Hand-over after the visit. The customer is an integrator who puts small robot arms into university labs and science centres. He wants an air-powered robotic hand: a right hand, with four fingers and a thumb in human proportions. He expects to take five a year, each for a different site. He sets the grips up there himself and changes worn parts with hand tools.

What it must do:
- Hold a full food can, 73 mm across and 0.45 kg, in any attitude; also an egg or a light bulb. It should settle round uneven things without being told every joint angle.
- Make hand signs, so each digit moves alone. The thumb must also swing across the palm. He would like a pad-to-pad pinch for a pen.
- Press with 1.5 N at the tip of a straight finger.
- Close within 1 s, open within 1.5 s, and last 100,000 closings.
- Report how far each digit has closed and how hard each finger presses.
- Let visitors see how it works inside.

Limits:
- 600 g on the arm; 320 mm from the arm's face to the fingertips; 120 mm wide without the thumb.
- Arm flange ISO 9409-1-31.5-4-M5.
- One 6 mm tube with filtered air at 4.1 bar.
- One M8 A-coded four-pin cable: 12 V, at most 6.5 W, and serial data. The bench's stop button cuts the 12 V, and the hand must then let go.
- Indoors and dry.

Cost aim: €4,000 to make, including one-off costs spread over the first ten hands.

Our side: a small automation firm with CNC mills and lathes, sheet-metal work, printers and an electronics bench. We have outside suppliers for moulding, casting, forging, extrusion, coating, springs, rubber and circuit boards.

**Design reasoning**

**What the can asks of a joint**

The can weighs 4.4 N, or 0.9 N for each of five digits. I make a finger 103 mm long from knuckle to tip (41 + 33 + 29 mm), so an even share of the can needs at most 91 N mm at the knuckle. Pressing with 1.5 N at a straight tip needs more: 155 N mm. That sizes the joint.

At the wrist, the worst case is a level arm. The can hangs about 215 mm from the mounting screws and the hand's own 5 N about 125 mm away. Together they give about 1.6 N m.

**Air works inside each joint**

One option is a cylinder for each digit in the forearm, pulling tendons. For 26 N at 4.1 bar it needs a 9 mm piston, and three joints take about 40 mm of stroke. Body and rod travel need 80 mm, end caps about 20 and valves 24. Fingers and palm already take 207 mm of the 320, which leaves 113 mm, so they don't fit one behind the other. Tendons would also need threading and setting on site when a part is changed.

Instead, each joint gets a length of corrugated polyurethane tube, half in each of the two pieces that meet there. Its mean diameter is 9.1 mm: 65 mm² × 0.41 N/mm² gives almost 27 N, and I count on 26. It has no sliding seal, and it is bought as stock tube.

**Six lines for fifteen joints**

There are three joints in each finger, two in the thumb, and one that swings the thumb across the palm. A valve for each would draw 15 W as they pull in, against 6.5 W allowed. I give each digit one line and the thumb's swing a sixth. The joints of a digit share a pressure, so when one segment meets the object the others go on closing. That gives the settling grip without a command for every joint.

**The pin moves to the palm face**

Torque is push times lever, so the hinge goes as far from the tube as a 17 mm deep finger allows. The pin lies 8.4 mm below the tube's axis. At a straight joint the air gives 26 × 8.4 = 218 N mm, and two rubber bands take about 26. That leaves 0.19 N m, or 1.8 N at the tip.

At 90 degrees the tube is 13.2 mm longer and pulls back with 0.75 N a mm. The push falls to 16 N, and about 127 N mm is left after the bands, before friction. That still exceeds the can's 91.

Bored into the plastic, a 1.5 mm pin at this height would have 0.03 mm of cover. So brass strips, 0.76 mm thick, are screwed to the palm side and curled round the pins: a tongue runs on the pin and a fork is pinched on it. A stirrup of 0.5 mm spring wire swings at each joint and holds the tube's middle on its arc where the back of the joint opens.

**Where the curl ends**

Full air may stay on with nothing in the hand, so every joint needs a firm stop. Straight, the segments butt. Curled, the heads of the strip screws beside the joint meet in two pairs, 4.3 mm from the pin: 127 / 4.3 = 30 N, or 15 N a pair. The fork then sees about 75 N mm on a section of 6.7 × 0.76 mm, which is 116 MPa. Its roots have a 0.6 mm radius. The thumb's base joint ends sooner, at 85 degrees, against the index finger.

**Clear bones for five hands a year**

The segments, palm and wrist must be see-through. There are ten clear shapes. Moulds at €3,000 each would put €3,000 on each of the first ten hands, out of €4,000. I mill them from polycarbonate and polish them. Aluminium would hide the works and weigh over twice as much. Milling asks for round bores, open grooves and straight walls. One long and one short segment serve all fingers, and the thumb uses the short one.

Each tube end is cemented to a turned polyurethane stem. Its 5.2 mm spigot is pressed into a reamed 5 mm seat, so it seals without glue and can be drawn out.

**A thumb placed for the can**

The thumb sits on a root block hinged to the palm's edge, and swings from 25 to 105 degrees. At the far end the tube gives (26 − 0.75 × 15.4) × 8.4 = 121 N mm, before hose and friction. A fifth of the can at the thumb's pad, 84 mm out, needs 74, and the thumb's own weight about 15. Two hinges 18 mm apart carry the side load, and one pair of stop screws stands midway between them. Placed to face the fingers across a can, the thumb meets the index finger's side and not its pad.

**One tube in, six lines out**

With one air tube on the arm, the valves ride on the hand. Six bought 8 mm three-way valves make a row 48 mm wide. Without current they vent, so the stop button releases the grip. They plug into holes in the palm plate, which lead to channels milled in the wrist block. The plate closes these channels. O-rings seal the valves' spigots, and the clamp bears only the air's push: 12 × 13.2 mm² × 0.41 = 65 N. Orifices of 0.25 mm in the wrist fittings smooth the valve pulses, with 0.15 mm for the thumb's swing. Coils drop to half current once pulled in, so a long grasp stays cool.

Two 4 mm rails join the wrist block to an aluminium flange. Its four shoulder screws stand 33 mm apart and carry about 24 N each: 1.6 N m / 33 mm, shared by two.

**Wires and hoses**

A bend film crosses each digit's first joint and the thumb's swing. A force film lies under a rubber strip on each fingertip. The force films' leads run in 2.5 mm deep grooves under the strips, in waves that give slack for the joints, to a board in the open palm. A sleeved harness goes round the heel of the hand to the valve board. The 3.2 mm hoses arch over the back, and the thumb's arch is high enough to follow its swing.

**Putting it together**

The wrist block is dowelled, bonded and screwed to the plate, and its lines are leak-tested. The rails follow. The digits are built on the palm frame with their leads laid in, then the frame is screwed to the plate. Fittings, valves and boards go on last. On site the flange is bolted to the arm first, and the hand slides over it and is screwed from the sides.

**Check against the brief**

- Can, 0.45 kg: to be tested. An even share needs 91 N mm at most, and 127 are left at full curl. But the thumb stands alone against four fingers, and in some attitudes it carries more than a fifth. Its swing holds at most (121 − 15) / 84 = 1.3 N at the pad. Its worst share has to be worked out before release; above 1.3 N it needs a larger tube.
- Egg, bulb and uneven things: to be tested.
- Human proportions: met roughly. At 207 mm from heel to fingertip it is as long as a large man's hand, but at 85 mm across the knuckles it is narrower.
- Digits moving alone, thumb across the palm: met, six lines.
- Pad-to-pad pinch: missed. A pen is held against the index finger's side. I ask the customer whether that will do, as a true pinch needs the thumb's seat turned and may cost the grip on the can.
- Fingertip force: met by calculation, 1.8 N, or about 1.7 N where the finger also lifts its own weight.
- Closing and opening: to be tested; I expect about 0.5 s and 1.1 s.
- 100,000 closings: to be tested, the brass forks first.
- Reporting: missed round a large object. The force films feel only the fingertips, and the bend films read only a digit's first joint. Before release, nine more bend films must cross the other joints, and eight more force films lie under the finger pads; their leads and inputs, and room for the bend films at the five tips, have to be worked out.
- Visible works: met, through the ten clear shapes.
- Mass: met by estimate, about 520 g against 600. I aimed for 450.
- Length: met, 285 mm of 320. Width: met, about 106 mm of 120 without the cable's plug.
- Arm flange, air tube and M8 plug: met, with four holes for M5 screws on 31.5 mm, a 6 mm push-in elbow and four pins.
- Power: to be tested. Six coils at 1 W and 0.4 W for the boards make 6.4 W as all pull in together, and coils a few per cent over their rating would pass 6.5 W. Holding a grasp takes far less. The controller must therefore start the coils 3 ms apart, so that they don't pull in together.
- Letting go at a stop: met. The valves vent, and the stretched tube opens a full curl with 0.75 × 13.2 × 8.4 = 83 N mm. Whatever it holds will drop.
- Indoors and dry: met; boards and valves are open.
- Changing parts with hand tools: to be tested. The bonded wrist block, plate and rails are changed as one.
- Cost: not costed. Stock tube, no moulds and shared segments serve it, but pieces and hours have yet to be priced against the €4,000.

Weak spots that stay open: the thumb has neither rubber pads nor a force film, and must get a pad if the can slips on it. Only things up to about 40 mm across go deep into the palm. With the palm down, the vented thumb may rest a few degrees off its stop. Whether his grips and signs allow these two is a question for the customer.

The worst of them: the stops have no buffer, so a digit must be vented before an object is pulled from its grasp, or it snaps shut and can bend its hinges. Visitors would pull with the air on, and the bend films leave no room for rubber between the stop screws, so before release each site needs a clear guard round the arm that keeps their hands out. Its size follows from the arm's reach, and has to be worked out with the customer for each site. A can that slips away makes the digits snap too: whether the hinges stand that, and how hard a digit pinches the finger of whoever sets the grips, have to be tested. If the hinges bend, the stops need a buffer clear of the films. The model doesn't yet have the guard, or the further bend and force films with their leads and inputs.

design.py (build123d, millimetres) builds the pieces and their assembly, and ends with product, the parts list, where each made piece names the folder of its shop programs. Its other words: bodies: what moves as one, the first standing still; joins: how the copies of a body hold; joints: a tree, each at 0 in the pose drawn; stops: copies that meet at the end of a range; springs: their two ends; cables: drawn only; order: each copy with the way it comes from, and how far; show: about six seconds of the product at work; stands: false if it is held, hung or bolted down; mounted: what a wall, door or bench holds; carries: the load of its use; yearly: how many are made in a year; spec: the ratings, loads, sizes and flows of such a product; drives: what moves each axis; tools: tool points with their payload. Part 1 of 3:

FILE: design.py
"""2, an air-powered right hand: fifteen bellows joints on six air lines, straightened by elastic ligaments.

Hand coordinates: x along the fingers, y toward the thumb, z out of the back of the hand, which lies at z = 0.
Joint coordinates: the same, with the origin on the back of the digit, in the plane where two segments meet.
"""
import math
from collections import defaultdict, namedtuple

from build123d import *


# ---- Digits
WIDTH, DEPTH = 16, 17
LONG, SHORT, TIP, THUMB_TIP = 41, 33, 29, 35
BEVEL = 1.2  # each end leans back above the bellows' axis; below it the segments butt, and stop the joint
NOSE_R, PAD_R = 6, 24
AXIS_Z = -7.8  # axis of the bellows
BORE, BORE_DEEP, LEAD_IN = 11.5, 14, 0.4
MOUTH_DEEP, MOUTH_ANGLE, MOUTH_R = 1, 30, 7.6  # the funnel that leads the folds back into a bore
SEAT, SEAT_DEEP = 5, 3  # reamed seat of a stem
SEAT_DRILL, SEAT_DRILL_DEEP = 4.8, 3.6
PASSAGE = 2.5
POST_X, POST_Z = 10.5, -1.9
UPRIGHT_X, UPRIGHT_Y = -11, 8.7  # posts that stand on the palm
PORT_X, PORT_Y, PASSAGE_DEEP = -21, -1, 23
CURL = 90  # the travel of each joint of a digit, from stop to stop

# ---- Bellows: one inch of corrugated polyurethane tube, 1/4 inch bore, 60 Shore D (200 MPa), each end trimmed flush with the flank of a fold.
# It pushes with 26 N at 4.1 bar (hoop stress 2 MPa) and pulls back with 0.75 N a mm.
# At the stop its folds strain 8 % on the axis and 12 % outside (14 % at the thumb's root); the elastomer springs back from 20 %.
BELLOWS_D, BELLOWS_ROOT_D, BELLOWS_WALL = 11.2, 7, 0.3
FOLDS, FOLD_PITCH, VALLEY_R = 16, 1.6, 0.3  # 16 folds to the inch
CREST_R, BELLOWS_L = FOLD_PITCH / 2 - VALLEY_R, FOLDS * FOLD_PITCH - 2 * VALLEY_R
# Each end is solvent-cemented on the collar of a stem of the same plastic; the air presses this seam shut. The cartridge is leak-tested before it goes in.
# A stem's spigot is a bung in the reamed seat: squeezed 4 %, it seals, holds 60 N against the folds' pull of 12 N, and draws out with pliers.
# The two stems nearly meet in the middle, so that closing a joint by hand presses both spigots home.
STEM_SPIGOT, STEM_SPIGOT_L, STEM_CHAMFER = SEAT + 0.2, 2.3, 0.3
STEM_COLLAR_D, STEM_COLLAR = 9, BORE_DEEP - BELLOWS_L / 2
STEM_LAND, STEM_LAND_L, STEM_GAP = BELLOWS_ROOT_D - 2 * BELLOWS_WALL, 0.6, 0.2  # the land centres the tube; the gap lies between the two stems, so that the segments butt first
STEM_D, STEM_L, STEM_BORE = 4.6, STEM_SPIGOT_L + BORE_DEEP - STEM_GAP / 2, 2.5
STEM_VENT, STEM_VENT_AT = 1.5, Pos(STEM_D / 2, 0, STEM_L - 3) * Rot(0, 90, 0)

# ---- Hinge strips: a flat strip covers the palm side of each segment. Its ends are curled inward round the pins, a tongue toward the wrist and a fork toward the tip.
# The four screws at each joint of a digit are its stops: at full curl their heads meet in pairs, chamfer on chamfer, and the strips stay clear of each other.
STRIP_W, STRIP_T, HINGE_PIN, HINGE_PIN_L = 15, 0.76, 1.5, 14
FORK_EYE, TONGUE_EYE, WRAP = 1.55, 1.65, 280  # the bores of the curls, and how far they go round: a fork is pinched on the pin, a tongue runs on it
EYES = {-1: FORK_EYE, 1: TONGUE_EYE}
TONGUE_W, FORK_GAP = 6.9, 8.3  # the bail's two eyes lie between tongue and fork, as washers
PIN_Z, STRIP_Z = FORK_EYE / 2 - DEPTH, -DEPTH - STRIP_T
STOP_HEAD, STOP_HEAD_H, STOP_EDGE = 3, 1.6, 0.16  # the head of a stop screw, ISO 4762 M1.6, and its chamfer
HINGE_SCREW_X = (PIN_Z - STRIP_Z + STOP_HEAD_H - STOP_EDGE) * math.tan(math.radians(CURL / 2)) + STOP_HEAD / 2  # from the pin to a stop screw
HINGE_SCREW_Y, LONE_SCREW_X = 5, 11.5
NOTCH_CURL, NOTCH_R = CURL + 10, 0.6  # the curl that the notches of a digit's strips leave room for, and the radius at the root of each tongue and fork
LEAF_L, THUMB_LEAF_L = 10, 14  # the leaves at both ends of a finger's and the thumb's strip
REBATE_L, REBATE_H, END_CUT_W = 1.8, 2.5, 3.175  # room for the curls in each end face

# ---- Bail: a stirrup of spring wire that swings on the hinge pin and lies in the bellows' middle valley
# It holds the tube on its arc where the back of the joint opens, with 11 N at full curl and 4.1 bar: the folds stay within 0.2 mm of that arc, and clear of the bores' mouths.
BAIL_WIRE, BAIL_Y, BAIL_ROOM = 0.5, BELLOWS_ROOT_D / 2 + VALLEY_R, 0.4
BAIL_EYE_R, BAIL_NECK = 1.05, 60  # to the middle of the wire; the neck sets each eye in line with its leg
BAIL_LEG = AXIS_Z - PIN_Z - 2 * BAIL_EYE_R * math.sin(math.radians(BAIL_NECK))

# ---- Posts and ligaments
POST_HEAD, POST_HEAD_H, POST_SHOULDER, POST_SHOULDER_H, POST_THREAD_L = 3.2, 1, 2, 1.3, 3.2
BAND_W, BAND_T, BAND_GAP = 1, 0.8, 0.15
BAND_Y = WIDTH / 2 + BAND_GAP + BAND_W / 2

# ---- Sensor films, their grooves and the fingers' pads
GROOVE_W, GROOVE_DEEP = 6.35, REBATE_H  # under each strip, for a film's free end and the slack of a lead
FILM_W, FILM_T, FILM_END = 6, 0.2, 14
SLACK_PITCH, SLACK_Y = 7, 2.5  # a lead lies in three waves in each groove, as its slack for the next joint
SLOT_W, SLOT_X = 6.5, (6.5, 9)  # a bend film crosses its hinge outside, and slides through this slot into the groove
FORCE_X, FORCE_W, FORCE_ARC = LEAF_L + 1, 8, 40  # the force film runs from a fingertip's leaf round the nose, until it faces FORCE_ARC forward
PUCK_H = 2.5  # a domed rubber strip that stands on the film alone, and higher than the screws, so that the tip's grip goes through it
PAD_W, PAD_T, PAD_X, PAD_CORNER = 7, 2, 9.5, 1  # clear rubber between the rows of screws, and higher than their heads

# ---- Threads: major diameter, pitch, tap drill, depth of thread, depth of the drilled hole
M1_6 = (1.6, 0.35, 1.25, 3.8, 4.4)
M3 = (3, 0.5, 2.5, 8, 9)
M5 = (5, 0.8, 4.2, 11.3, 12.6)
SMALL_PORT = (3, 0.5, PASSAGE, 4.3, 9)  # the thumb's air port M3, whose tap drill runs on as its passage
PORT = (5, 0.8)  # air port M5 x 0.8, whose fittings have 4 mm of thread and seal on the face round the insert
M1_6_CLEAR, M2_CLEAR, M3_CLEAR, M5_CLEAR = 1.8, 2.2, 3.4, 5.5
SPOT_FACE, SPOT_FACE_DEEP = 10, 0.8  # the recess in which each knuckle's elbow seals, clear of the palm's rounded edge
M3_HEAD_BORE, M3_HEAD_DEEP, M5_HEAD_BORE, M5_HEAD_DEEP = 6, 4, 9.5, 2
INSERT_D, BOARD_INSERT_D, INSERT_L = 4, 3, 3  # brass inserts M3 and M2
PORT_INSERT_D, PORT_INSERT_L, PORT_DEEP = 6, 4, 4.5  # brass insert of each air port

# ---- Palm: each knuckle's x, y and splay, and the length of the finger's first segment
# The splayed index finger turns inward as it curls; in a fist its posts still pass the middle finger's.
FINGERS = {"index": (-3, 34.5, 2, LONG), "middle": (-1, 11.5, 0, LONG), "ring": (1, -11, 0, LONG), "little": (0, -34, 0, SHORT)}
KNUCKLE = {name: Pos(x, y) * Rot(0, 0, splay) for name, (x, y, splay, _) in FINGERS.items()}
EDGE_R, CORNER_R = 2, 3.3
BAND_SLOT_W, BAND_SLOT_DEEP, BAND_SLOT_X = 6.35, 9, -5
RELIEF_X, RELIEF_DEEP = -15, 5  # room for the little finger's outer band
PLATE_T, PLATE_FRONT = 3, -16
PALM_Z = -DEPTH - PLATE_T
KNUCKLE_SCREWS = [(-22, 20), (-20, -22.5)]
HEEL_SCREWS = [(-86, 18.5), (-86, -51.5)]
LEAD_KNEE = -LEAF_L - 2.5  # where a bend film's lead enters the frame's groove, which the plate covers
PALM_PAD_T, PALM_PAD_EDGE = 1, [(-18, -43, 4), (-18, 36, 4), (-32, 32, 4), (-40, 18, 6), (-58, 18, 4), (-58, -43, 4)]

# ---- Thumb: its root hinges on the palm's edge, and carries the digit on its side
THUMB_SEAT = Pos(-69.5, 35.7) * Rot(0, 0, 82)
OPPOSED, OPPOSITION = 25, 80  # the root's angle from the palm's plane, at rest on its wedge, and its travel
OPPOSED_MOST = OPPOSED + OPPOSITION  # there the thumb stands across a can from the fingers; small things it holds against the index finger's side, not pad to pad
# At rest the root's bellows is already bent, and 3.7 mm longer than free: vented, it draws the root onto its wedge with 25 N mm, against 15 N mm of the thumb's weight.
ROOT_BEND_R = 20  # of that bend
THUMB_CURL = 85  # the travel of the thumb's base joint, until its tip lies at the index finger
LONG_STEM_L = STEM_L + 3  # its nose meets the other stem's across that bend
ROOT_TOP, ROOT_FRONT, ROOT_LUG = WIDTH - DEPTH, -26.5, 7.5
LOBE = [(25.5, -4.5), (23, 3), (18, 7), (12.5, 8.5)]  # the corners of the root's outer lobe
FACET_TURN, FACET_TILT = 15, 22  # the facet from the lobe's point down to the hinge face
ROOT_HINGES_Y, ROOT_SCREW_X, ROOT_GROOVE_L = (0, -18), 4.5, 19.5
# The opposition ends on one pair of stop screws, rim on rim. They stand midway between its two hinges, so that these share the air's push and the weight of what the thumb holds.
ROOT_STOP_X = (PIN_Z - STRIP_Z + STOP_HEAD_H) * math.tan(math.radians(OPPOSED_MOST / 2)) + STOP_HEAD / 2 - STOP_EDGE
ROOT_STOP_Y = sum(ROOT_HINGES_Y) / 2
ROOT_NOTCH_CURL, ROOT_RELIEF_L = OPPOSED_MOST + NOTCH_CURL - CURL, 2.2  # the edges of notches and rebates stay clear of the other leaf at that stop
ROOT_PORT_X, ROOT_PORT_Z, ROOT_SEAT_DRILL_DEEP = -17.5, AXIS_Z - 3.2, 18.5  # the thumb's port breaks into the side of the seat, 3.5 mm behind the bore's floor
OPPOSITION_PORT_X, OPPOSITION_PASSAGE_DEEP = -19.5, 20.5
STOP_Y, STOP_W, STOP_OUT, STOP_TOP = -15.5, 11, 4, -9  # the wedge that rests on the palm's edge
THUMB = Pos(31, -10.5, ROOT_TOP - WIDTH / 2) * Rot(0, 0, -26) * Rot(-90, 0, 0)  # the base joint, on the root

# ---- Wrist block, which runs on as the valves' manifold
WRIST_Y, BLOCK_W, BLOCK_FRONT, BLOCK_BACK = -12.5, 40, -66, -108
BLOCK_SCREWS = [(-71, WRIST_Y + side * 15.5) for side in (-1, 1)]
RAIL_T, RAIL_H, RAIL_FRONT, RAIL_SCREWS_X = 4, 13, -71.5, (-78, -90.5)
WRIST_Z = -RAIL_H / 2
RAIL_END_H, RAIL_RISE_X = 43, (-123, -166)  # the rails are cemented to the block and its shelf, as one channel, and deepen toward the flange
TIE_X, TIE_Z = -117, -4  # hole in the outer rail for the tie that holds the harness
OUTLETS = [(-84.3 if k % 2 else -96.8, -28 + 5 * k) for k in range(6)]
RISER = 2
CHANNEL_W, CHANNEL_DEEP, FAN_X = 2.381, 1.5, (-106, -120)
BLOCK_DOWELS, BLOCK_DOWEL, BLOCK_DOWEL_L, BLOCK_DOWEL_DEEP = [(-71, WRIST_Y), (-153, WRIST_Y)], 2, 6, 4.5  # they locate the block on the plate

# ---- Forearm: valves in a row, valve board and flange
SHELF_Z, SHELF_BACK = -RAIL_H, -159
VALVE_PITCH, VALVE_L, VALVE_H, VALVE_FRONT, VALVE_BODY_L = 8, 24, 10, -134, 12
VALVES_Y = [WRIST_Y + VALVE_PITCH * (k - 2.5) for k in range(6)]
OUT_X, IN_X = VALVE_FRONT - 3, VALVE_FRONT - 9
VALVE_SPIGOT, VALVE_SPIGOT_L, VALVE_HOLE = 2.5, 2.7, 2.6
O_RING_CORD, O_RING_BORE, O_RING_DEEP = 1, 4.1, 1.3  # O-ring 2.5 x 1, squeezed a fifth between spigot and bore: the clamp bears only the air's 65 N
CLAMP_X, CLAMP_SPAN, CLAMP_W, CLAMP_T = IN_X - 4, 56, 8, 3.04
CLAMP_SCREWS = [(CLAMP_X, WRIST_Y + side * CLAMP_SPAN / 2) for side in (-1, 1)]
PILLAR_D, PILLAR_BORE, PILLAR_L, PILLAR_EDGE, PILLAR_LEAD = 6, 3.2, 10, 0.2, 0.15
SUPPLY, BOSS_D, BOSS_Z = (IN_X + 7, 19), 11, -9
BOARD_BOSS_D, BOARD_SEAT_DEEP = 6.4, 4  # the valve board stands on bosses, so that its inserts stay clear of the channels
FLANGE_X, FLANGE_T, FLANGE_H, FLANGE_R, FLANGE_BORE = -172, 8.5, 41, 1, 17
# Four shoulder screws stand in reamed holes of the rails and bored seats of the flange, as dowels: 33 mm apart they bear 24 N each at the rated load, with 0.1 degree of play.
FIT_D, FIT_L, FIT_THREAD_L, FIT_HEAD, FIT_HEAD_H, FIT_X, FIT_Z = 4, 6, 7, 7, 3, 3.3, 16.5
FIT_PLAY, FIT_SEAT = 0.02, FIT_L - RAIL_T  # the shoulder seats in the flange as the head meets the rail, so that it can't crush the plastic
FLANGE_PCD, SPIGOT_D, SPIGOT_H, DOWEL = 31.5, 19.98, 2.5, 5  # robot flange ISO 9409-1-31.5-4-M5
CONNECTOR_X, CONNECTOR_Z, CONNECTOR_HOLE = -148, 2, 8.2  # the supply's panel plug, M8 A to IEC 61076-2-104, in the outer rail
CONNECTOR_D, CONNECTOR_BORE, CONNECTOR_HEX, CONNECTOR_HEX_H, CONNECTOR_FRONT, CONNECTOR_TAIL, CONNECTOR_CUP = 8, 5.6, 10, 2, 9, 8, 3
CONNECTOR_PIN, CONNECTOR_PINS, CONNECTOR_PRESS = 1, (2.5, 2.5), 0.06

# ---- Boards: size, mounting holes, and each socket's poles, x, y and turn
BOARD_T, BOARD_R, SPACER_H = 1.2, 2, 4
SENSOR_BOARD, SENSOR_BOARD_HOLES = (30, 51), (23, 44)
SENSOR_BOARD_AT = Pos(-48.5, -10.5, -DEPTH + SPACER_H)
SENSOR_SOCKETS = {"index": (3, 3.6, 22.3, 0), "middle": (3, 11.5, 2, 90), "ring": (3, 11.5, -5, 90), "little": (3, 11.5, -12, 90), "thumb": (3, -4.2, 22.3, 0)}
SENSOR_HARNESS = (7, 11.5, 12, 90)
CAPACITOR, CAPACITOR_AT = (7.2, 5, 10), (-0.5, -21.5)
VALVE_BOARD, VALVE_BOARD_HOLES = (32, 38), (25, 32)
VALVE_BOARD_AT = Pos(-143, WRIST_Y, BOSS_Z)
VALVE_HARNESS, VALVE_SOCKET, SUPPLY_SOCKET = (7, 12.8, 0, 90), (12, -12.8, 0, 90), (5, 0, 15.8, 0)
POLE_PITCH, SOCKET_W, SOCKET_H, SOCKET_WALL, PLUGGED_H = 1.25, 3.2, 4.2, 0.45, 5.7

# ---- Air fittings and lines
ELBOW_HEX, ELBOW_D, ELBOW_H, ELBOW_AXIS, ELBOW_REACH, ELBOW_SPIGOT, ELBOW_SPIGOT_H = 8, 7.2, 8, 5.2, 6, 4.5, 1.8
SMALL_ELBOW_D, SMALL_ELBOW_H, SMALL_ELBOW_AXIS, SMALL_ELBOW_REACH, SMALL_ELBOW_THREAD_L = 6, 7, 4.5, 3.6, 3.5
BARB_HEX, HEX_H, BARB_D, BARB_L, BARB_BORE, FITTING_THREAD_L = 7, 2.4, 2.2, 4.5, 1.3, 4
ORIFICE, FINE_ORIFICE, ORIFICE_L = 0.25, 0.15, 0.5  # in the wrist barbs: for a digit, and for the opposition's single bellows
SEAL_D, SEAL_T = 8, 0.5
HOSE_D, SLEEVE_D, LEAD_D = 3.2, 7, 0.5
BAR = 4.1

# ---- Supply inlet, a push-in elbow
INLET_TUBE = 6  # tube outside diameter
INLET_D = 5  # thread diameter, major
INLET_PITCH = 0.8  # thread pitch
INLET_LT = 4  # thread length
INLET_HEX = 8  # width across flats
INLET_HEX_H = 4  # height of the hexagon
INLET_BODY = 12.8  # body diameter
INLET_AXIS_H = 13.0  # height of the tube's axis over the seat
INLET_REACH = 21  # from the thread's axis to the collar's end
INLET_COLLAR = 2.5  # height of the release collar over the body
INLET_INSERT = 17  # depth that the tube goes in, from the collar's end
INLET_ORIFICE = 2.5  # narrowest bore

HAND = Pos(0, 0, 118.7) * Rot(90, 0, 0) * Rot(0, 0, 28)
UP, DOWN = (Align.CENTER, Align.CENTER, Align.MIN), (Align.CENTER, Align.CENTER, Align.MAX)
FLIP = Rot(180, 0, 0)


# ======== Places of joints and holes. A hole's z points out of the piece.
def curled(angle):
    """A turn about the hinge pin."""
    return Pos(0, 0, PIN_Z) * Rot(0, angle, 0) * Pos(0, 0, -PIN_Z)


def spot(frame, x, y=0, z=0):
    return (frame * Pos(x, y, z)).position


def plan(frame, x, y=0, z=0):
    return tuple(spot(frame, x, y, z))[:2]


def bore_at(joint, way):
    """way is 1 in the piece beyond the joint, -1 in the piece before it."""
    return joint * Pos(0, 0, AXIS_Z) * Rot(0, -90 * way, 0)


def mouth_at(joint, way, lean=4, back=0.3):
    """The point of a bore's funnel. The face round the bore lies back from the joint plane and leans, so the funnel is set toward the digit's back to come out even all round."""
    slope = math.tan(math.radians(MOUTH_ANGLE))
    return bore_at(joint, way) * Pos(way * BORE / 2 * math.tan(math.radians(lean)) * slope, 0, -back - MOUTH_DEEP - BORE / 2 / slope)


def under(joint, points):
    return [joint * Pos(x, y, -DEPTH) * FLIP for x, y in points]


def stop_screws(way, x=0):
    return [(x + way * HINGE_SCREW_X, side * HINGE_SCREW_Y) for side in (1, -1)]


def leaf_screws(way, lone=True, x=0):
    """A pair beside the joint at x, and a lone one further in: in one row beyond a joint, in the other before it."""
    return stop_screws(way, x) + [(x + way * LONE_SCREW_X, -way * HINGE_SCREW_Y)] * lone


def strip_screws(length):
    return leaf_screws(1) + leaf_screws(-1, x=length)


def root_stop_screws(way, x=0):
    return [(x + way * ROOT_STOP_X, ROOT_STOP_Y)]


def root_screws(way):
    return [(way * ROOT_SCREW_X, y + side * HINGE_SCREW_Y) for y in ROOT_HINGES_Y for side in (1, -1)] + root_stop_screws(way)


def end_cuts(hinges_y=(0,), lead=False):
    """The slots in an end face, each with y and z of its ends and its depth: the rebate for the curls, room for the bail's legs, and a notch where a lead crosses."""
    z, y = REBATE_H - END_CUT_W / 2 - DEPTH, (FORK_GAP - END_CUT_W) / 2
    return [((min(hinges_y) - WIDTH / 2, z), (WIDTH / 2, z), REBATE_L), *(((side * y, z), (side * y, AXIS_Z), BAIL_ROOM) for side in (1, -1)), *[((0, z), (0, AXIS_Z), REBATE_L)] * lead]


def root_cuts():
    """The same at the thumb's double hinge. The rebate's wall locates the curls; below the pin it is set back, for the other leaf to swing by."""
    z = PIN_Z - END_CUT_W / 2
    return end_cuts(ROOT_HINGES_Y) + [((min(ROOT_HINGES_Y) - WIDTH / 2, z), (WIDTH / 2, z), ROOT_RELIEF_L)]


def flank_post(joint, way, side):
    return joint * Pos(way * POST_X, side * WIDTH / 2, POST_Z) * Rot(-90 * side, 0, 0)


def knuckle_post(finger, side):
    outer = (finger, side) in (("index", 1), ("little", -1))
    return flank_post(KNUCKLE[finger], -1, side) if outer else KNUCKLE[finger] * Pos(UPRIGHT_X, side * UPRIGHT_Y)


def posts(joint, way):
    return [flank_post(joint, way, side) for side in (1, -1)]


def segment_holes(length):
    return posts(Pos(), 1) + posts(Pos(length, 0), -1) + under(Pos(), strip_screws(length))


def tip_holes(thumb):
    return posts(Pos(), 1) + under(Pos(), leaf_screws(1, thumb))


def corners(size):
    return [(a * size[0] / 2, b * size[1] / 2) for a in (-1, 1) for b in (-1, 1)]


ROOT = THUMB_SEAT * curled(OPPOSED)
PALM_MOUTH, ROOT_MOUTH = mouth_at(THUMB_SEAT, -1, 0, 0), mouth_at(Pos(), 1, 0, 0)
FACET = Pos(*LOBE[-1], ROOT_TOP) * Rot(0, 0, FACET_TURN) * Rot(FACET_TILT - 90, 0, 0)
KNUCKLE_PORTS = [joint * Pos(PORT_X, PORT_Y) for joint in KNUCKLE.values()]
PALM_PORTS = {**{name: port * Pos(0, 0, -SPOT_FACE_DEEP) for name, port in zip(KNUCKLE, KNUCKLE_PORTS)}, "opposition": THUMB_SEAT * Pos(OPPOSITION_PORT_X, 0)}
THUMB_PORT = THUMB * Pos(ROOT_PORT_X, -WIDTH / 2, ROOT_PORT_Z) * Rot(90, 0, 0)
PALM_PORT_DEEP = -AXIS_Z - SPOT_FACE_DEEP + PASSAGE / 2
STOP_FACE = curled(-OPPOSED) * Pos(0, STOP_Y, (STOP_TOP - DEPTH) / 2) * Rot(0, -90, 0)
PALM_HOLES = [hole for name, joint in KNUCKLE.items() for hole in (*under(joint, leaf_screws(-1, False)), knuckle_post(name, 1), knuckle_post(name, -1))]
PALM_HOLES += under(THUMB_SEAT, root_screws(-1))
ROOT_HOLES = [*posts(THUMB, -1), *under(THUMB, leaf_screws(-1)), *under(Pos(), root_screws(1))]
HEEL_HOLES = [Pos(x, y, -DEPTH) * FLIP for x, y in HEEL_SCREWS]
RAIL_HOLES = {side: [Pos(x, WRIST_Y + side * BLOCK_W / 2, WRIST_Z) * Rot(-90 * side, 0, 0) for x in RAIL_SCREWS_X] for side in (1, -1)}
FLANGE_AT = Pos(FLANGE_X, WRIST_Y, WRIST_Z) * Rot(0, -90, 0)
FLANGE_HOLES = {side: [Pos(x, side * BLOCK_W / 2, FIT_X) * Rot(-90 * side, 0, 0) for x in (-FIT_Z, FIT_Z)] for side in (1, -1)}
SENSOR_BOARD_SCREWS = [plan(SENSOR_BOARD_AT, *hole) for hole in corners(SENSOR_BOARD_HOLES)]
VALVE_BOARD_SCREWS = [plan(VALVE_BOARD_AT, *hole) for hole in corners(VALVE_BOARD_HOLES)]
VALVE_PORTS = [(x, y) for x in (OUT_X, IN_X) for y in VALVES_Y]
BAND_SLOTS = [(spot(a, BAND_SLOT_X) + spot(b, BAND_SLOT_X)) / 2 for a, b in zip(KNUCKLE.values(), list(KNUCKLE.values())[1:])]
CHANNELS = [[(x, y), (FAN_X[0], y), (FAN_X[1], valve), (OUT_X, valve)] for (x, y), valve in zip(OUTLETS, VALVES_Y)]
CHANNELS += [[(IN_X, VALVES_Y[0]), (IN_X, SUPPLY[1] + IN_X - SUPPLY[0]), SUPPLY]]  # the supply gallery
LEAD_WAYS = {name: [plan(joint, 0), plan(joint, LEAD_KNEE), (-29.5, joint.position.Y)] for name, joint in KNUCKLE.items()}
LEAD_WAYS.update(index=[*LEAD_WAYS["index"][:2], (-24, 31.5), (-33, 20)], thumb=[plan(THUMB_SEAT, x, ROOT_FRONT - 1.5) for x in (0, -2, -13.5)],
                 opposition=[plan(THUMB_SEAT, -LEAF_L), plan(THUMB_SEAT, LEAD_KNEE), (-68, 20.5), (-59, 16.7)])
TIP_GROOVE, ROOT_GROOVE = [(0, 0), (FORCE_X + 1 - GROOVE_W / 2, 0)], [(0, 0), (ROOT_GROOVE_L, 0)]

# ======== Outlines: x, y and the radius of each corner
FOREARM_OUT, FOREARM_IN = WRIST_Y - BLOCK_W / 2 - RAIL_T, WRIST_Y + BLOCK_W / 2 + RAIL_T
HEEL = (-83, -60.4, 45)
PALM_EDGE = [(8, -43.2, 0), (8, 52, 0), (*plan(THUMB_SEAT, 0, -29.5), 6), (*plan(THUMB_SEAT, 0, 13.5), 7), (-110, 5.2, 0), (-110, -47, 0), HEEL]
PALM_TRIM = [(-8, -50, 0), (0, -42.3, 0), (0, -25.5, CORNER_R), (1, -19.5, 0), (1, -2.5, 0), (-1, 2.7, CORNER_R), (-1, 20, 0),
             (*plan(KNUCKLE["index"], 0, -8.9), CORNER_R), (*plan(KNUCKLE["index"], 0, WIDTH / 2), 0), (*plan(KNUCKLE["index"], -30, WIDTH / 2), 0),
             (-40, 50, 0), (-101, 50, 0), (-101, FOREARM_IN + 0.2, 0), (-66.5, FOREARM_IN + 0.2, 2), (-64, 17.5, CORNER_R), (-28, 23, CORNER_R),
             (-28, -38, CORNER_R), (-61, -44, 20), (-103, -47, 0), (-103, -65, 0), (-8, -65, 0)]
FOREARM_EDGE = [(-127, FOREARM_IN, CORNER_R), (-130, 25.5, 5), (-146, 25.5, 5), (SHELF_BACK, FOREARM_IN, 3), (SHELF_BACK, FOREARM_OUT, 2),
                (-152, -46.5, 3), (-143, -46.5, 3), (-136, FOREARM_OUT, CORNER_R)]
PLATE_EDGE = [(PLATE_FRONT, -47.7, 2), (PLATE_FRONT, 41, 2), (-35, 33.6, 3), (*plan(THUMB_SEAT, -ROOT_LUG - 0.5, -29.5), CORNER_R), (*plan(THUMB_SEAT, -ROOT_LUG - 0.5, -9.5), 1),
              (*plan(THUMB_SEAT, -LEAF_L - 3, -9.5), CORNER_R), (*plan(THUMB_SEAT, -LEAF_L - 3, 19.5), 3),
              (-104.7, FOREARM_IN, CORNER_R), *FOREARM_EDGE, (-103, FOREARM_OUT, CORNER_R), (-103, -50.5, 1), HEEL]
BLOCK_EDGE = [(BLOCK_FRONT, WRIST_Y - BLOCK_W / 2, 2), (BLOCK_FRONT, WRIST_Y + BLOCK_W / 2, 2)]
MANIFOLD_EDGE = [*BLOCK_EDGE, (-104, WRIST_Y + BLOCK_W / 2, CORNER_R), (-110, FOREARM_IN, 3), *FOREARM_EDGE, (-110, FOREARM_OUT, 3), (-104, WRIST_Y - BLOCK_W / 2, CORNER_R)]
ROOT_EDGE = [(0, ROOT_FRONT, 0), (ROOT_LUG, ROOT_FRONT, 1), (*plan(THUMB, -THUMB_LEAF_L - 4.4, 0, -DEPTH), 2.5), (*plan(THUMB, 0, 0, -DEPTH), 0), (*plan(THUMB, 0, 0, AXIS_Z), 0),
             (*plan(THUMB, -BEVEL), 0), (*plan(THUMB, -6.5), 2.5), *((x, y, 0) for x, y in LOBE), (0, LOBE[-1][1], 0),
             (0, STOP_Y + STOP_W / 2, 2.5), (-STOP_OUT, STOP_Y + STOP_W / 2, 0), (-STOP_OUT, STOP_Y - STOP_W / 2, 0), (0, STOP_Y - STOP_W / 2, 2.5)]
RELIEF = [(5, -55, 0), (*plan(KNUCKLE["little"], 5, -WIDTH / 2), 0), (*plan(KNUCKLE["little"], RELIEF_X - 2, -WIDTH / 2), CORNER_R), (RELIEF_X - 12, -55, 0)]


def outline(points):
    """A polygon with rounded corners."""
    area = sum(a[0] * b[1] - a[1] * b[0] for a, b in zip(points, points[1:] + points[:1]))
    with BuildSketch(mode=Mode.PRIVATE) as sketch:
        Polygon(*[p[:2] for p in (points if area > 0 else points[::-1])], align=None)
        for x, y, radius in (p for p in points if len(p) > 2 and p[2]):
            fillet(sketch.vertices().sort_by_distance((x, y, 0))[0], radius)
    return sketch.sketch


def segment_side(length):
    """A segment seen from the side: x along it, y toward its back."""
    return outline([(0, -DEPTH), (length, -DEPTH), (length, AXIS_Z), (length - BEVEL, 0), (BEVEL, 0), (0, AXIS_Z)])


def pad_start(length):
    return length - NOSE_R - math.sqrt((PAD_R - NOSE_R) ** 2 - (PAD_R - DEPTH / 2) ** 2)


PAD_ARC = math.degrees(math.acos((PAD_R - DEPTH / 2) / (PAD_R - NOSE_R)))  # where a tip's pad runs into its nose


def tip_side(length):
    start, lean = pad_start(length), math.radians(PAD_ARC)
    x, drop = start + PAD_R * math.sin(lean), PAD_R * (1 - math.cos(lean))
    with BuildSketch(mode=Mode.PRIVATE) as sketch:
        with BuildLine():
            Polyline((start, 0), (BEVEL, 0), (0, AXIS_Z), (0, -DEPTH), (start, -DEPTH))
            RadiusArc((start, -DEPTH), (x, drop - DEPTH), -PAD_R)
            ThreePointArc((x, drop - DEPTH), (length, -DEPTH / 2), (x, -drop))
            RadiusArc((x, -drop), (start, 0), -PAD_R)
        make_face()
    return sketch.sketch


def tip_arcs(length):
    """The pad's and the nose's share of the force film: the place where each begins, its centre and its sweep."""
    pad, nose = Pos(pad_start(length), 0, PAD_R - DEPTH), Pos(length - NOSE_R, 0, -DEPTH / 2)
    return [(pad * Pos(0, 0, -PAD_R), pad.position, PAD_ARC), (nose * Rot(0, -PAD_ARC, 0) * Pos(0, 0, -NOSE_R), nose.position, FORCE_ARC - PAD_ARC)]


def notch_x(angle):
    """From a pin to the edge of its notches: there the faces of two strips meet, at angle."""
    return (PIN_Z - STRIP_Z) * math.tan(math.radians(angle / 2))


def tabs(way, hinges_y):
    """From and to in y, of the curls at a joint: tongues on the leaf beyond it, forks on the leaf before it."""
    if way > 0:
        return [(y - TONGUE_W / 2, y + TONGUE_W / 2) for y in hinges_y]
    edges = sorted([min(hinges_y) - STRIP_W / 2, STRIP_W / 2, *(y + side * FORK_GAP / 2 for y in hinges_y for side in (1, -1))])
    return list(zip(edges[::2], edges[1::2]))


# A strip or leaf: the corners of its flat, its screws, its ends (the pin's x, and the side on which the flat lies), whether a film passes through it, the y of its hinges,
# the curl that its notches leave room for, and which of its screws stop the joint at an end
Leaf = namedtuple("Leaf", "edge screws ends slotted hinges_y notch_curl stops", defaults=[False, (0,), NOTCH_CURL, stop_screws])


def strip(length):
    x, y = notch_x(NOTCH_CURL), STRIP_W / 2
    return Leaf([(x, -y), (length - x, -y), (length - x, y), (x, y)], strip_screws(length), [(0, 1), (length, -1)], True)


def end_leaf(way, thumb):
    near, far, y = way * notch_x(NOTCH_CURL), way * (THUMB_LEAF_L if thumb else LEAF_L), STRIP_W / 2
    return Leaf([(near, -y), (far, -y, 1), (far, y, 1), (near, y)], leaf_screws(way, thumb), [(0, way)])


def root_leaf(way, length):
    near, lug, far, y, low = way * notch_x(ROOT_NOTCH_CURL), way * ROOT_LUG, way * length, STRIP_W / 2, min(ROOT_HINGES_Y) - STRIP_W / 2
    return Leaf([(near, low), (lug, low, 1), (lug, -y, 1), (far, -y, 1), (far, y, 1), (near, y)], root_screws(way), [(0, way)], way > 0, ROOT_HINGES_Y, ROOT_NOTCH_CURL, root_stop_screws)


LEAVES = {"Long strip": strip(LONG), "Short strip": strip(SHORT), "Knuckle leaf": end_leaf(-1, False), "Fingertip leaf": end_leaf(1, False),
          "Thumb base leaf": end_leaf(-1, True), "Thumb tip leaf": end_leaf(1, True), "Palm leaf": root_leaf(-1, LEAF_L), "Root leaf": root_leaf(1, LONE_SCREW_X)}


def leaf_plan(leaf, unrolled=None):
    """Its tabs reach to the pins; in the blank they run on by the unrolled length of a fork or a tongue."""
    with BuildSketch(mode=Mode.PRIVATE) as sketch:
        add(outline(leaf.edge))
        for x, way in leaf.ends:
            reach = unrolled[way] if unrolled else 0
            for low, high in tabs(way, leaf.hinges_y):
                with Locations((x - way * reach, low)):
                    Rectangle(reach + HINGE_SCREW_X, high - low, align=(Align.MIN if way > 0 else Align.MAX, Align.MIN))
            roots = [(x + way * notch_x(leaf.notch_curl), y + side * (TONGUE_W if way > 0 else FORK_GAP) / 2, 0) for y in leaf.hinges_y for side in (1, -1)]
            fillet([sketch.vertices().sort_by_distance(root)[0] for root in roots], NOTCH_R)
        with Locations(*leaf.screws):
            Circle(M1_6_CLEAR / 2, mode=Mode.SUBTRACT)
        if leaf.slotted:
            with Locations((sum(SLOT_X) / 2, 0)):
                RectangleRounded(SLOT_X[1] - SLOT_X[0], SLOT_W, 0.25, mode=Mode.SUBTRACT)
    return sketch.sketch


def bellows_side(inset):
    """Half the section of a bellows, inset from its outside. The outside ends on the flank of a fold, the inside runs on to the valley."""
    crest, valley, end = BELLOWS_D / 2 - CREST_R, BELLOWS_ROOT_D / 2 + VALLEY_R, FOLDS * FOLD_PITCH / 2
    high, low = CREST_R - inset, VALLEY_R + inset
    with BuildSketch(mode=Mode.PRIVATE) as sketch:
        with BuildLine():
            for k in range(FOLDS):
                x = FOLD_PITCH * (k + 0.5) - end
                ThreePointArc((x - high, crest), (x, crest + high), (x + high, crest))
                Line((x - high, crest), (x - high, valley))
                Line((x + high, crest), (x + high, valley))
                if k:
                    ThreePointArc((x - high - 2 * low, valley), (x - high - low, valley - low), (x - high, valley))
            for way in (-1, 1):
                flank = (way * (end - low), valley)
                if inset:
                    RadiusArc(flank, (way * end, valley - low), -way * low)
                    Polyline((way * end, valley - low), (way * end, 0), (0, 0))
                else:
                    Polyline(flank, (flank[0], 0), (0, 0))
        make_face()
    return sketch.sketch


# ======== Features, cut at the places that are open
def drill(d, deep):
    Cylinder(d / 2, deep, align=DOWN, mode=Mode.SUBTRACT)


def drill_blind(d, deep):
    drill(d, deep)
    with Locations((0, 0, -deep)):
        Cone(0, d / 2, 0.3 * d, align=DOWN, mode=Mode.SUBTRACT)


def countersink(d, hole):
    Cone(hole / 2, d / 2, (d - hole) / 2, align=DOWN, mode=Mode.SUBTRACT)


def tap(thread):
    major, _, core, thread_deep, deep = thread
    drill(major, thread_deep)
    drill(core, deep)


def bellows_bore(seat_deep=SEAT_DEEP):
    drill(BORE, BORE_DEEP)
    with Locations((0, 0, -BORE_DEEP)):
        drill(SEAT, seat_deep)
        countersink(SEAT + LEAD_IN, SEAT)
        drill_blind(SEAT_DRILL, SEAT_DRILL_DEEP)


def funnel():
    Cone(0, MOUTH_R, MOUTH_R / math.tan(math.radians(MOUTH_ANGLE)), align=UP, mode=Mode.SUBTRACT)


def grooves(paths, deep, wide=CHANNEL_W):
    """In the palm side, each along its points."""
    with BuildSketch(Plane.XY.offset(-DEPTH), mode=Mode.PRIVATE) as slots:
        for path in paths:
            for a, b in zip(path, path[1:]):
                SlotCenterPoint((Vector(a) + Vector(b)) / 2, b, wide)
    extrude(slots.sketch, deep, mode=Mode.SUBTRACT)


def hinge_room(joint, cuts):
    for a, b, deep in cuts:
        with BuildSketch(Plane.YZ, mode=Mode.PRIVATE) as slot:
            SlotCenterPoint((Vector(a) + Vector(b)) / 2, b, END_CUT_W)
        extrude(joint * slot.sketch, deep, both=True, mode=Mode.SUBTRACT)


def ribbon(sections):
    """A strip through sections that lie square to x: each is x, y, z of its middle, its width and its height."""
    loft([Face.make_rect(wide, high, Plane((x, y, z), (0, 1, 0), (1, 0, 0))) for x, y, z, wide, high in sections], ruled=True)


def band_end(place, way):
    """Half a turn of a band round the post at place, on the side toward way along x."""
    with BuildSketch(place, mode=Mode.PRIVATE) as ring:
        Circle(POST_SHOULDER / 2 + BAND_T)
        Circle(POST_SHOULDER / 2, mode=Mode.SUBTRACT)
        split(bisect_by=Plane.YZ, keep=Keep.TOP if way > 0 else Keep.BOTTOM)
    extrude(ring.sketch, BAND_W / 2, both=True)


# ======== Made pieces
def segment(length):
    with BuildPart() as part:
        extrude(Plane.XZ * segment_side(length), WIDTH / 2, both=True)
        with Locations(bore_at(Pos(), 1), bore_at(Pos(length, 0), -1)):
            bellows_bore(length / 2 - BORE_DEEP)
        with Locations(mouth_at(Pos(), 1), mouth_at(Pos(length, 0), -1)):
            funnel()
        for x in (0, length):
            hinge_room(Pos(x, 0), end_cuts(lead=True))
        grooves([[(0, 0), (length, 0)]], GROOVE_DEEP, GROOVE_W)
        with Locations(*segment_holes(length)):
            tap(M1_6)
    return part.part


def tip(length, thumb):
    with BuildPart() as part:
        extrude(Plane.XZ * tip_side(length), WIDTH / 2, both=True)
        with Locations(bore_at(Pos(), 1)):
            bellows_bore()
        with Locations(mouth_at(Pos(), 1)):
            funnel()
        hinge_room(Pos(), end_cuts(lead=not thumb))
        if not thumb:
            grooves([TIP_GROOVE], GROOVE_DEEP, GROOVE_W)
        with Locations(*tip_holes(thumb)):
            tap(M1_6)
    return part.part


def make_long_segment():
    return segment(LONG)


def make_short_segment():
    return segment(SHORT)


def make_fingertip():
    return tip(TIP, thumb=False)


def make_thumb_tip():
    return tip(THUMB_TIP, thumb=True)


def make_thumb_root():
    with BuildPart() as root:
        extrude(Pos(0, 0, -DEPTH) * outline(ROOT_EDGE), WIDTH)
        with Locations((0, STOP_Y, STOP_TOP)):
            Box(2 * STOP_OUT, 2 * STOP_W, WIDTH, align=(Align.MAX, Align.CENTER, Align.MIN), mode=Mode.SUBTRACT)
        with Locations(STOP_FACE):
            Box(DEPTH, 2 * STOP_W, DEPTH, align=UP, mode=Mode.SUBTRACT)
        with Locations(FACET):
            Box(3 * WIDTH, 3 * WIDTH, WIDTH, align=UP, mode=Mode.SUBTRACT)
        with Locations(bore_at(Pos(), 1), bore_at(THUMB, -1)):
            bellows_bore()
        with Locations(bore_at(THUMB, -1)):
            drill_blind(SEAT_DRILL, ROOT_SEAT_DRILL_DEEP)
        with Locations(ROOT_MOUTH, mouth_at(THUMB, -1)):
            funnel()
        hinge_room(Pos(), root_cuts())
        hinge_room(THUMB, end_cuts())
        grooves([ROOT_GROOVE], GROOVE_DEEP, GROOVE_W)
        with Locations(THUMB_PORT):
            tap(SMALL_PORT)
            drill_blind(PASSAGE, SMALL_PORT[-1])
        with Locations(*ROOT_HOLES):
            tap(M1_6)
    return root.part


def make_palm_frame():
    with BuildPart() as frame:
        extrude(outline(PALM_EDGE), -DEPTH)
        fillet(frame.faces().sort_by(Axis.Z)[-1].edges(), EDGE_R)
        extrude(outline(PALM_TRIM), 2 * DEPTH, both=True, mode=Mode.INTERSECT)
        extrude(outline(RELIEF), -RELIEF_DEEP, mode=Mode.SUBTRACT)
        with BuildSketch():  # the knuckle bands sink into these as the fingers curl
            with Locations(*(slot + Vector(BAND_SLOT_W, 0) for slot in BAND_SLOTS)):
                SlotCenterToCenter(2 * BAND_SLOT_W, BAND_SLOT_W)
        extrude(amount=-BAND_SLOT_DEEP, mode=Mode.SUBTRACT)
        with Locations(*(bore_at(joint, -1) for joint in KNUCKLE.values())):
            bellows_bore()
            drill_blind(PASSAGE, PASSAGE_DEEP)
        with Locations(bore_at(THUMB_SEAT, -1)):
            bellows_bore()
            drill_blind(PASSAGE, OPPOSITION_PASSAGE_DEEP)
        with Locations(PALM_MOUTH, *(mouth_at(joint, -1) for joint in KNUCKLE.values())):
            funnel()
        for joint in KNUCKLE.values():
            hinge_room(joint, end_cuts(lead=True))
        hinge_room(THUMB_SEAT, root_cuts())
        with Locations(*KNUCKLE_PORTS):
            drill(SPOT_FACE, SPOT_FACE_DEEP)
        with Locations(*PALM_PORTS.values()):
            drill(PORT_INSERT_D, PORT_DEEP)
            drill_blind(PASSAGE, PALM_PORT_DEEP)
        grooves(LEAD_WAYS.values(), GROOVE_DEEP)
        with Locations(*PALM_HOLES):
            tap(M1_6)
        with Locations(*KNUCKLE_SCREWS):
            drill(M3_CLEAR, DEPTH)
            drill(M3_HEAD_BORE, M3_HEAD_DEEP)
        with Locations(*HEEL_HOLES):
            tap(M3)
    return frame.part


def make_palm_plate():
    with BuildPart() as plate:
        extrude(Pos(0, 0, PALM_Z) * outline(PLATE_EDGE), PLATE_T)
        for d, places in ((INSERT_D, KNUCKLE_SCREWS + BLOCK_SCREWS), (M3_CLEAR, HEEL_SCREWS + CLAMP_SCREWS), (BOARD_INSERT_D, SENSOR_BOARD_SCREWS),
                          (BLOCK_DOWEL, BLOCK_DOWELS), (VALVE_HOLE, VALVE_PORTS)):
            with Locations(*((x, y, -DEPTH) for x, y in places)):
                drill(d, PLATE_T)
        with Locations(*(Pos(x, y, PALM_Z) * FLIP for x, y in VALVE_PORTS)):
            drill(O_RING_BORE, O_RING_DEEP)
            countersink(O_RING_BORE + LEAD_IN, O_RING_BORE)
    return plate.part


def make_wrist_block():
    with BuildPart() as block:
        extrude(outline(MANIFOLD_EDGE), -DEPTH)
        with BuildSketch():  # the shelf that carries the valves
            with Locations((BLOCK_BACK, WRIST_Y)):
                Rectangle(2 * BLOCK_W, 3 * BLOCK_W, align=(Align.MAX, Align.CENTER))
            with Locations(*((BLOCK_BACK, WRIST_Y + side * (BLOCK_W / 2 + RAIL_T)) for side in (1, -1))):
                Rectangle(BLOCK_W, 2 * RAIL_T)
        extrude(amount=SHELF_Z, mode=Mode.SUBTRACT)
        with Locations((*SUPPLY, SHELF_Z)):
            Cylinder(BOSS_D / 2, BOSS_Z - SHELF_Z, align=UP)
        with Locations(*((x, y, BOSS_Z) for x, y in VALVE_BOARD_SCREWS)):
            Cylinder(BOARD_BOSS_D / 2, BOSS_Z - SHELF_Z, align=DOWN)
            drill(BOARD_INSERT_D, BOARD_SEAT_DEEP)
        grooves(CHANNELS, CHANNEL_DEEP)  # air channels, which the palm plate closes
        with Locations(*(Pos(x, y, -DEPTH) * FLIP for x, y in BLOCK_DOWELS)):
            drill(BLOCK_DOWEL, BLOCK_DOWEL_DEEP)
            drill_blind(BLOCK_DOWEL - 0.2, BLOCK_DOWEL_DEEP + 0.6)
        with Locations(*OUTLETS):
            drill(PORT_INSERT_D, PORT_DEEP)
            drill(RISER, DEPTH)
        with Locations((*SUPPLY, BOSS_Z)):
            drill(PORT_INSERT_D, PORT_DEEP)
            drill(PASSAGE, DEPTH + BOSS_Z)
        with Locations(*BLOCK_SCREWS):
            drill(M3_CLEAR, DEPTH)
            drill(M3_HEAD_BORE, M3_HEAD_DEEP)
        with Locations(*((x, y, SHELF_Z) for x, y in CLAMP_SCREWS)):
            drill(INSERT_D, DEPTH + SHELF_Z)
        with Locations(*RAIL_HOLES[1], *RAIL_HOLES[-1]):
            tap(M5)
    return block.part


def rail_side():
    """y points to the palm side. That edge lies on the shelf, and flares behind it."""
    near, far, end = RAIL_H / 2, RAIL_END_H / 2, FLANGE_X - FLANGE_T + 0.2
    return outline([(RAIL_FRONT, near, 2), (SHELF_BACK - 2, near, CORNER_R), (FLANGE_X + 2, far, 4), (end, far, 2), (end, -far, 2),
                    (RAIL_RISE_X[1], -far, 10), (RAIL_RISE_X[0], -near, 10), (RAIL_FRONT, -near, 2)])


RAIL_END_HOLES = [(FLANGE_X - FIT_X, y) for y in (-FIT_Z, FIT_Z)]
OUTER_RAIL_HOLES = {"hole for the harness tie": (M3_CLEAR, (TIE_X, WRIST_Z - TIE_Z)), "hole for the supply connector": (CONNECTOR_HOLE, (CONNECTOR_X, WRIST_Z - CONNECTOR_Z))}

def rail(more_holes, sunk):
    with BuildPart() as part:
        extrude(rail_side(), -RAIL_T)
        with Locations(*((x, 0) for x in RAIL_SCREWS_X)):
            drill(M5_CLEAR, RAIL_T)
            if sunk:
                drill(M5_HEAD_BORE, M5_HEAD_DEEP)
        with Locations(*RAIL_END_HOLES):
            drill(FIT_D, RAIL_T)
        for d, place in more_holes.values():
            with Locations(place):
                drill(d, RAIL_T)
    return part.part


def make_outer_rail():
    return rail(OUTER_RAIL_HOLES, sunk=False)


def make_inner_rail():
    """Its screws lie flush, beside the ball of the thumb."""
    return rail({}, sunk=True)


def flange_face():
    with BuildSketch(mode=Mode.PRIVATE) as sketch:
        RectangleRounded(FLANGE_H, BLOCK_W, FLANGE_R)
    return sketch.sketch


def make_flange():
    with BuildPart() as flange:
        extrude(flange_face(), FLANGE_T)
        Cylinder(SPIGOT_D / 2, FLANGE_T + SPIGOT_H, align=UP)
        chamfer(flange.faces().sort_by(Axis.Z)[-1].edges(), LEAD_IN)
        with Locations((0, 0, FLANGE_T + SPIGOT_H)):
            drill(FLANGE_BORE, FLANGE_T + SPIGOT_H)
            with PolarLocations(FLANGE_PCD / 2, 4, start_angle=45):
                drill(M5_CLEAR, FLANGE_T + SPIGOT_H)
            with Locations((FLANGE_PCD / 2, 0)):
                drill(DOWEL, FLANGE_T + SPIGOT_H)
        with Locations(*FLANGE_HOLES[1], *FLANGE_HOLES[-1]):
            drill(FIT_D, FIT_SEAT)
            with Locations((0, 0, -FIT_SEAT)):
                tap(M3)
    return flange.part


def blind_stem(length):
    spigot, collar, land, nose, face = STEM_SPIGOT / 2, STEM_COLLAR_D / 2, STEM_LAND / 2, STEM_D / 2, STEM_SPIGOT_L + STEM_COLLAR
    with BuildPart() as stem:
        with BuildSketch(Plane.XZ):
            Polygon((0, 0), (spigot, 0), (spigot, STEM_SPIGOT_L), (collar, STEM_SPIGOT_L), (collar, face), (land, face), (land, face + STEM_LAND_L),
                    (nose, face + STEM_LAND_L), (nose, length), (0, length), align=None)
        revolve(axis=Axis.Z)
        ends = stem.edges().filter_by(GeomType.CIRCLE).sort_by(Axis.Z)
        chamfer([ends[0], ends[-1]], STEM_CHAMFER)
    return stem.part


def make_blind_stem():
    return blind_stem(STEM_L)


def make_long_stem():
    return blind_stem(LONG_STEM_L)


def make_stem():
    with BuildPart() as stem:
        add(make_blind_stem())
        Hole(STEM_BORE / 2)
        with Locations(STEM_VENT_AT):
            drill(STEM_VENT, STEM_D)
    return stem.part


def hinge_leaf(leaf):
    """In joint coordinates."""
    with BuildPart() as part:
        extrude(Pos(0, 0, STRIP_Z) * leaf_plan(leaf), STRIP_T, dir=(0, 0, 1))
        for x, way in leaf.ends:
            with BuildSketch(Plane.YZ.offset(x)):
                for low, high in tabs(way, leaf.hinges_y):
                    with Locations((low, STRIP_Z)):
                        Rectangle(high - low, STRIP_T, align=(Align.MIN, Align.MIN))
            revolve(axis=Axis((x, 0, EYES[way] / 2 - DEPTH), (0, way, 0)), revolution_arc=WRAP)
    return part.part


def make_long_strip():
    return hinge_leaf(LEAVES["Long strip"])


def make_short_strip():
    return hinge_leaf(LEAVES["Short strip"])


def make_knuckle_leaf():
    return hinge_leaf(LEAVES["Knuckle leaf"])


def make_fingertip_leaf():
    return hinge_leaf(LEAVES["Fingertip leaf"])


def make_thumb_base_leaf():
    return hinge_leaf(LEAVES["Thumb base leaf"])


def make_thumb_tip_leaf():
    return hinge_leaf(LEAVES["Thumb tip leaf"])


def make_palm_leaf():
    return hinge_leaf(LEAVES["Palm leaf"])


def make_root_leaf():
    return hinge_leaf(LEAVES["Root leaf"])


def bail_eye(y):
    """A point of the eye's wire, by the turn that it has still to make to the neck."""
    return lambda turn: spot(Pos(0, y) * Rot(0, 90 - BAIL_NECK + turn, 0), 0, 0, BAIL_EYE_R)


def make_bail():
    """The pin runs along y, through the origin."""
    top = AXIS_Z - PIN_Z
    with BuildPart() as bail:
        with BuildLine() as path:
            for y in (BAIL_Y, -BAIL_Y):
                eye = bail_eye(y)
                ThreePointArc(eye(WRAP), eye(WRAP / 2), eye(0))
                TangentArc((0, y, top - BAIL_LEG), eye(0), tangent=(0, 0, -1))
                Line((0, y, top - BAIL_LEG), (0, y, top))
            ThreePointArc((0, BAIL_Y, top), (0, 0, top + BAIL_Y), (0, -BAIL_Y, top))
        wire = path.wire()
        with BuildSketch(Plane(wire @ 0, z_dir=wire % 0)):
            Circle(BAIL_WIRE / 2)
        sweep(path=wire)
    return bail.part


def pad(length):
    with BuildPart() as part:
        with BuildSketch():
            RectangleRounded(length - 2 * PAD_X, PAD_W, PAD_CORNER)
        extrude(amount=PAD_T)
    return part.part


def make_pad():
    return pad(SHORT)


def make_long_pad():
    return pad(LONG)


def make_palm_pad():
    with BuildPart() as part:
        extrude(outline(PALM_PAD_EDGE), PALM_PAD_T)
    return part.part


def make_valve_clamp():
    with BuildPart() as clamp:
        with BuildSketch():
            SlotCenterToCenter(CLAMP_SPAN, CLAMP_W, rotation=90)
            with Locations((0, CLAMP_SPAN / 2), (0, -CLAMP_SPAN / 2)):
                Circle(M3_CLEAR / 2, mode=Mode.SUBTRACT)
        extrude(amount=CLAMP_T)
    return clamp.part


def board(size, holes):
    with BuildPart() as part:
        with BuildSketch():
            RectangleRounded(*size, BOARD_R)
            with Locations(*corners(holes)):
                Circle(M2_CLEAR / 2, mode=Mode.SUBTRACT)
        extrude(amount=BOARD_T)
    return part.part


def make_sensor_board():
    return board(SENSOR_BOARD, SENSOR_BOARD_HOLES)


def make_valve_board():
    return board(VALVE_BOARD, VALVE_BOARD_HOLES)


# ======== Bought pieces
def make_bellows():
    with BuildPart() as bellows:
        revolve(bellows_side(0), Axis.X)
        revolve(bellows_side(BELLOWS_WALL), Axis.X, mode=Mode.SUBTRACT)
    return bellows.part


def fold(inset):
    """The disc of one fold, about x."""
    with BuildPart() as disc:
        with BuildSketch():
            SlotOverall(BELLOWS_D - 2 * inset, 2 * (CREST_R - inset), rotation=90)
            split(bisect_by=Plane.XZ, keep=Keep.BOTTOM)
        revolve(axis=Axis.X)
    return disc.part


def make_bent_bellows():
    """The same tube as it lies between palm and root, in the coordinates of the thumb's seat."""
    half, lever = math.radians(OPPOSED / 2), AXIS_Z - PIN_Z
    centre = curled(OPPOSED / 2) * Pos(0, 0, PIN_Z + (lever - ROOT_BEND_R) / math.cos(half))
    arc = ROOT_BEND_R * half
    end = arc + BELLOWS_L / 2 + (lever - ROOT_BEND_R) * math.tan(half)

    def at(s):
        bent = max(-arc, min(arc, s))
        return centre * Rot(0, math.degrees(bent / ROOT_BEND_R), 0) * Pos(s - bent, 0, ROOT_BEND_R)

    with BuildLine() as path:
        ThreePointArc(*(at(s).position for s in (-arc, 0, arc)))
        for way in (-1, 1):
            Line(at(way * arc).position, at(way * end).position)
    with BuildPart() as bellows:
        for inset, mode in ((0, Mode.ADD), (BELLOWS_WALL, Mode.SUBTRACT)):
            disc = fold(inset)
            with BuildSketch(at(-end) * Rot(0, 90, 0)):
                Circle(BELLOWS_ROOT_D / 2 - inset)
            sweep(path=path.wire(), mode=mode)
            with Locations(*(at((end - CREST_R) * (2 * k / (FOLDS - 1) - 1)) for k in range(FOLDS))):
                add(disc, mode=mode)
    return bellows.part


def screw(d, length, head, high, drive=0):
    """drive: across the flats of its hexagon socket; without it the head is domed and slotted."""
    with BuildPart() as part:
        Cylinder(head / 2, high, align=UP)
        chamfer(part.edges().group_by(Axis.Z)[-1], high * (0.1 if drive else 0.35))
        Cylinder(d / 2, length, align=DOWN)
        chamfer(part.edges().group_by(Axis.Z)[0], 0.12 * d)
        with BuildSketch(Plane.XY.offset(high)):
            if drive:
                RegularPolygon(drive / 2, 6, major_radius=False)
            else:
                Rectangle(2 * head, d / 4)
        extrude(amount=-high / 2, mode=Mode.SUBTRACT)
    return part.part


def make_post():
    with BuildPart() as post:
        with Locations((0, 0, POST_SHOULDER_H)):
            add(screw(M1_6[0], POST_SHOULDER_H + POST_THREAD_L, POST_HEAD, POST_HEAD_H, 1.5))
        Cylinder(POST_SHOULDER / 2, POST_SHOULDER_H, align=UP)
    return post.part


def make_flange_screw():
    with BuildPart() as part:
        with Locations((0, 0, FIT_L)):
            add(screw(M3[0], FIT_L + FIT_THREAD_L, FIT_HEAD, FIT_HEAD_H, 2))
        Cylinder((FIT_D - FIT_PLAY) / 2, FIT_L, align=UP)
    return part.part


def dowel(d, length):
    with BuildPart() as pin:
        Cylinder(d / 2, length, align=UP)
        chamfer(pin.edges().filter_by(GeomType.CIRCLE), d / 10)
    return pin.part


def sleeve(d, bore, length, align):
    with BuildPart() as part:
        Cylinder(d / 2, length, align=align)
        Hole(bore / 2)
    return part.part


def make_pillar_sleeve():
    with BuildPart() as sleeve:
        Cylinder(PILLAR_D / 2, PILLAR_L, align=(Align.CENTER, Align.CENTER, Align.MIN))
        chamfer(sleeve.edges().filter_by(GeomType.CIRCLE), PILLAR_EDGE)
        Cylinder(PILLAR_BORE / 2, PILLAR_L, align=(Align.CENTER, Align.CENTER, Align.MIN), mode=Mode.SUBTRACT)
        chamfer(sleeve.edges().filter_by(GeomType.CIRCLE).sort_by(SortBy.RADIUS)[:2], PILLAR_LEAD)
    return sleeve.part


def make_o_ring():
    with BuildPart() as ring:
        Torus((VALVE_SPIGOT + O_RING_CORD) / 2, O_RING_CORD / 2)
    return ring.part


def make_band():
    with BuildPart() as band:
        with BuildSketch(Plane.XZ):
            SlotCenterToCenter(2 * POST_X, POST_SHOULDER + 2 * BAND_T)
            SlotCenterToCenter(2 * POST_X, POST_SHOULDER, mode=Mode.SUBTRACT)
        extrude(amount=BAND_W / 2, both=True)
    return band.part


def knuckle_band(side):
    """The same band with a quarter twist, from a post on the palm to the finger's flank."""
    r, z = (POST_SHOULDER + BAND_T) / 2, BAND_GAP + BAND_W / 2
    with BuildPart() as band:
        band_end(Pos(UPRIGHT_X, side * UPRIGHT_Y, z), -1)
        band_end(Pos(POST_X, side * BAND_Y, POST_Z) * Rot(90, 0, 0), 1)
        for strand, knee_x, knee_y in ((1, -2, BAND_Y), (-1, BAND_SLOT_X - 1, UPRIGHT_Y + r)):
            ribbon([(UPRIGHT_X, side * (UPRIGHT_Y - strand * r), z, BAND_T, BAND_W), (knee_x, side * knee_y, z, BAND_T, BAND_W), (POST_X, side * BAND_Y, POST_Z + strand * r, BAND_W, BAND_T)])
    return band.part


def film_line(angle=0):
    """From its terminals on the leaf, across a hinge that stands at angle and through the slot, to its free end."""
    beyond = [(SLOT_X[0], STRIP_Z), (SLOT_X[1] - FILM_T, FILM_T - DEPTH), (FILM_END, FILM_T - DEPTH)]
    return [Vector(-LEAF_L, 0, STRIP_Z), *[Vector(-SLOT_X[0], 0, STRIP_Z)] * bool(angle), *(spot(curled(angle), x, 0, z) for x, z in beyond)]


def film(angle=0):
    line = [(point.X, point.Z) for point in film_line(angle)]
    with BuildPart() as part:
        extrude(Plane.XZ * outline(line + [(x, z - FILM_T) for x, z in line[::-1]]), FILM_W / 2, both=True)
    return part.part


def round_the_tip(length, section):
    """A strip along the pad and the nose; its section stands on y = 0, and y points into the tip."""
    extrude(Pos(FORCE_X, 0, -DEPTH) * (Plane.YZ * section), pad_start(length) - FORCE_X, dir=(1, 0, 0))
    for start, centre, sweep in tip_arcs(length):
        revolve(start * (Plane.YZ * section), Axis(centre, (0, -1, 0)), sweep)


def force_film(length):
    with BuildSketch() as section:
        Rectangle(FORCE_W, FILM_T, align=(Align.CENTER, Align.MAX))
    with BuildPart() as part:
        round_the_tip(length, section.sketch)
    return part.part
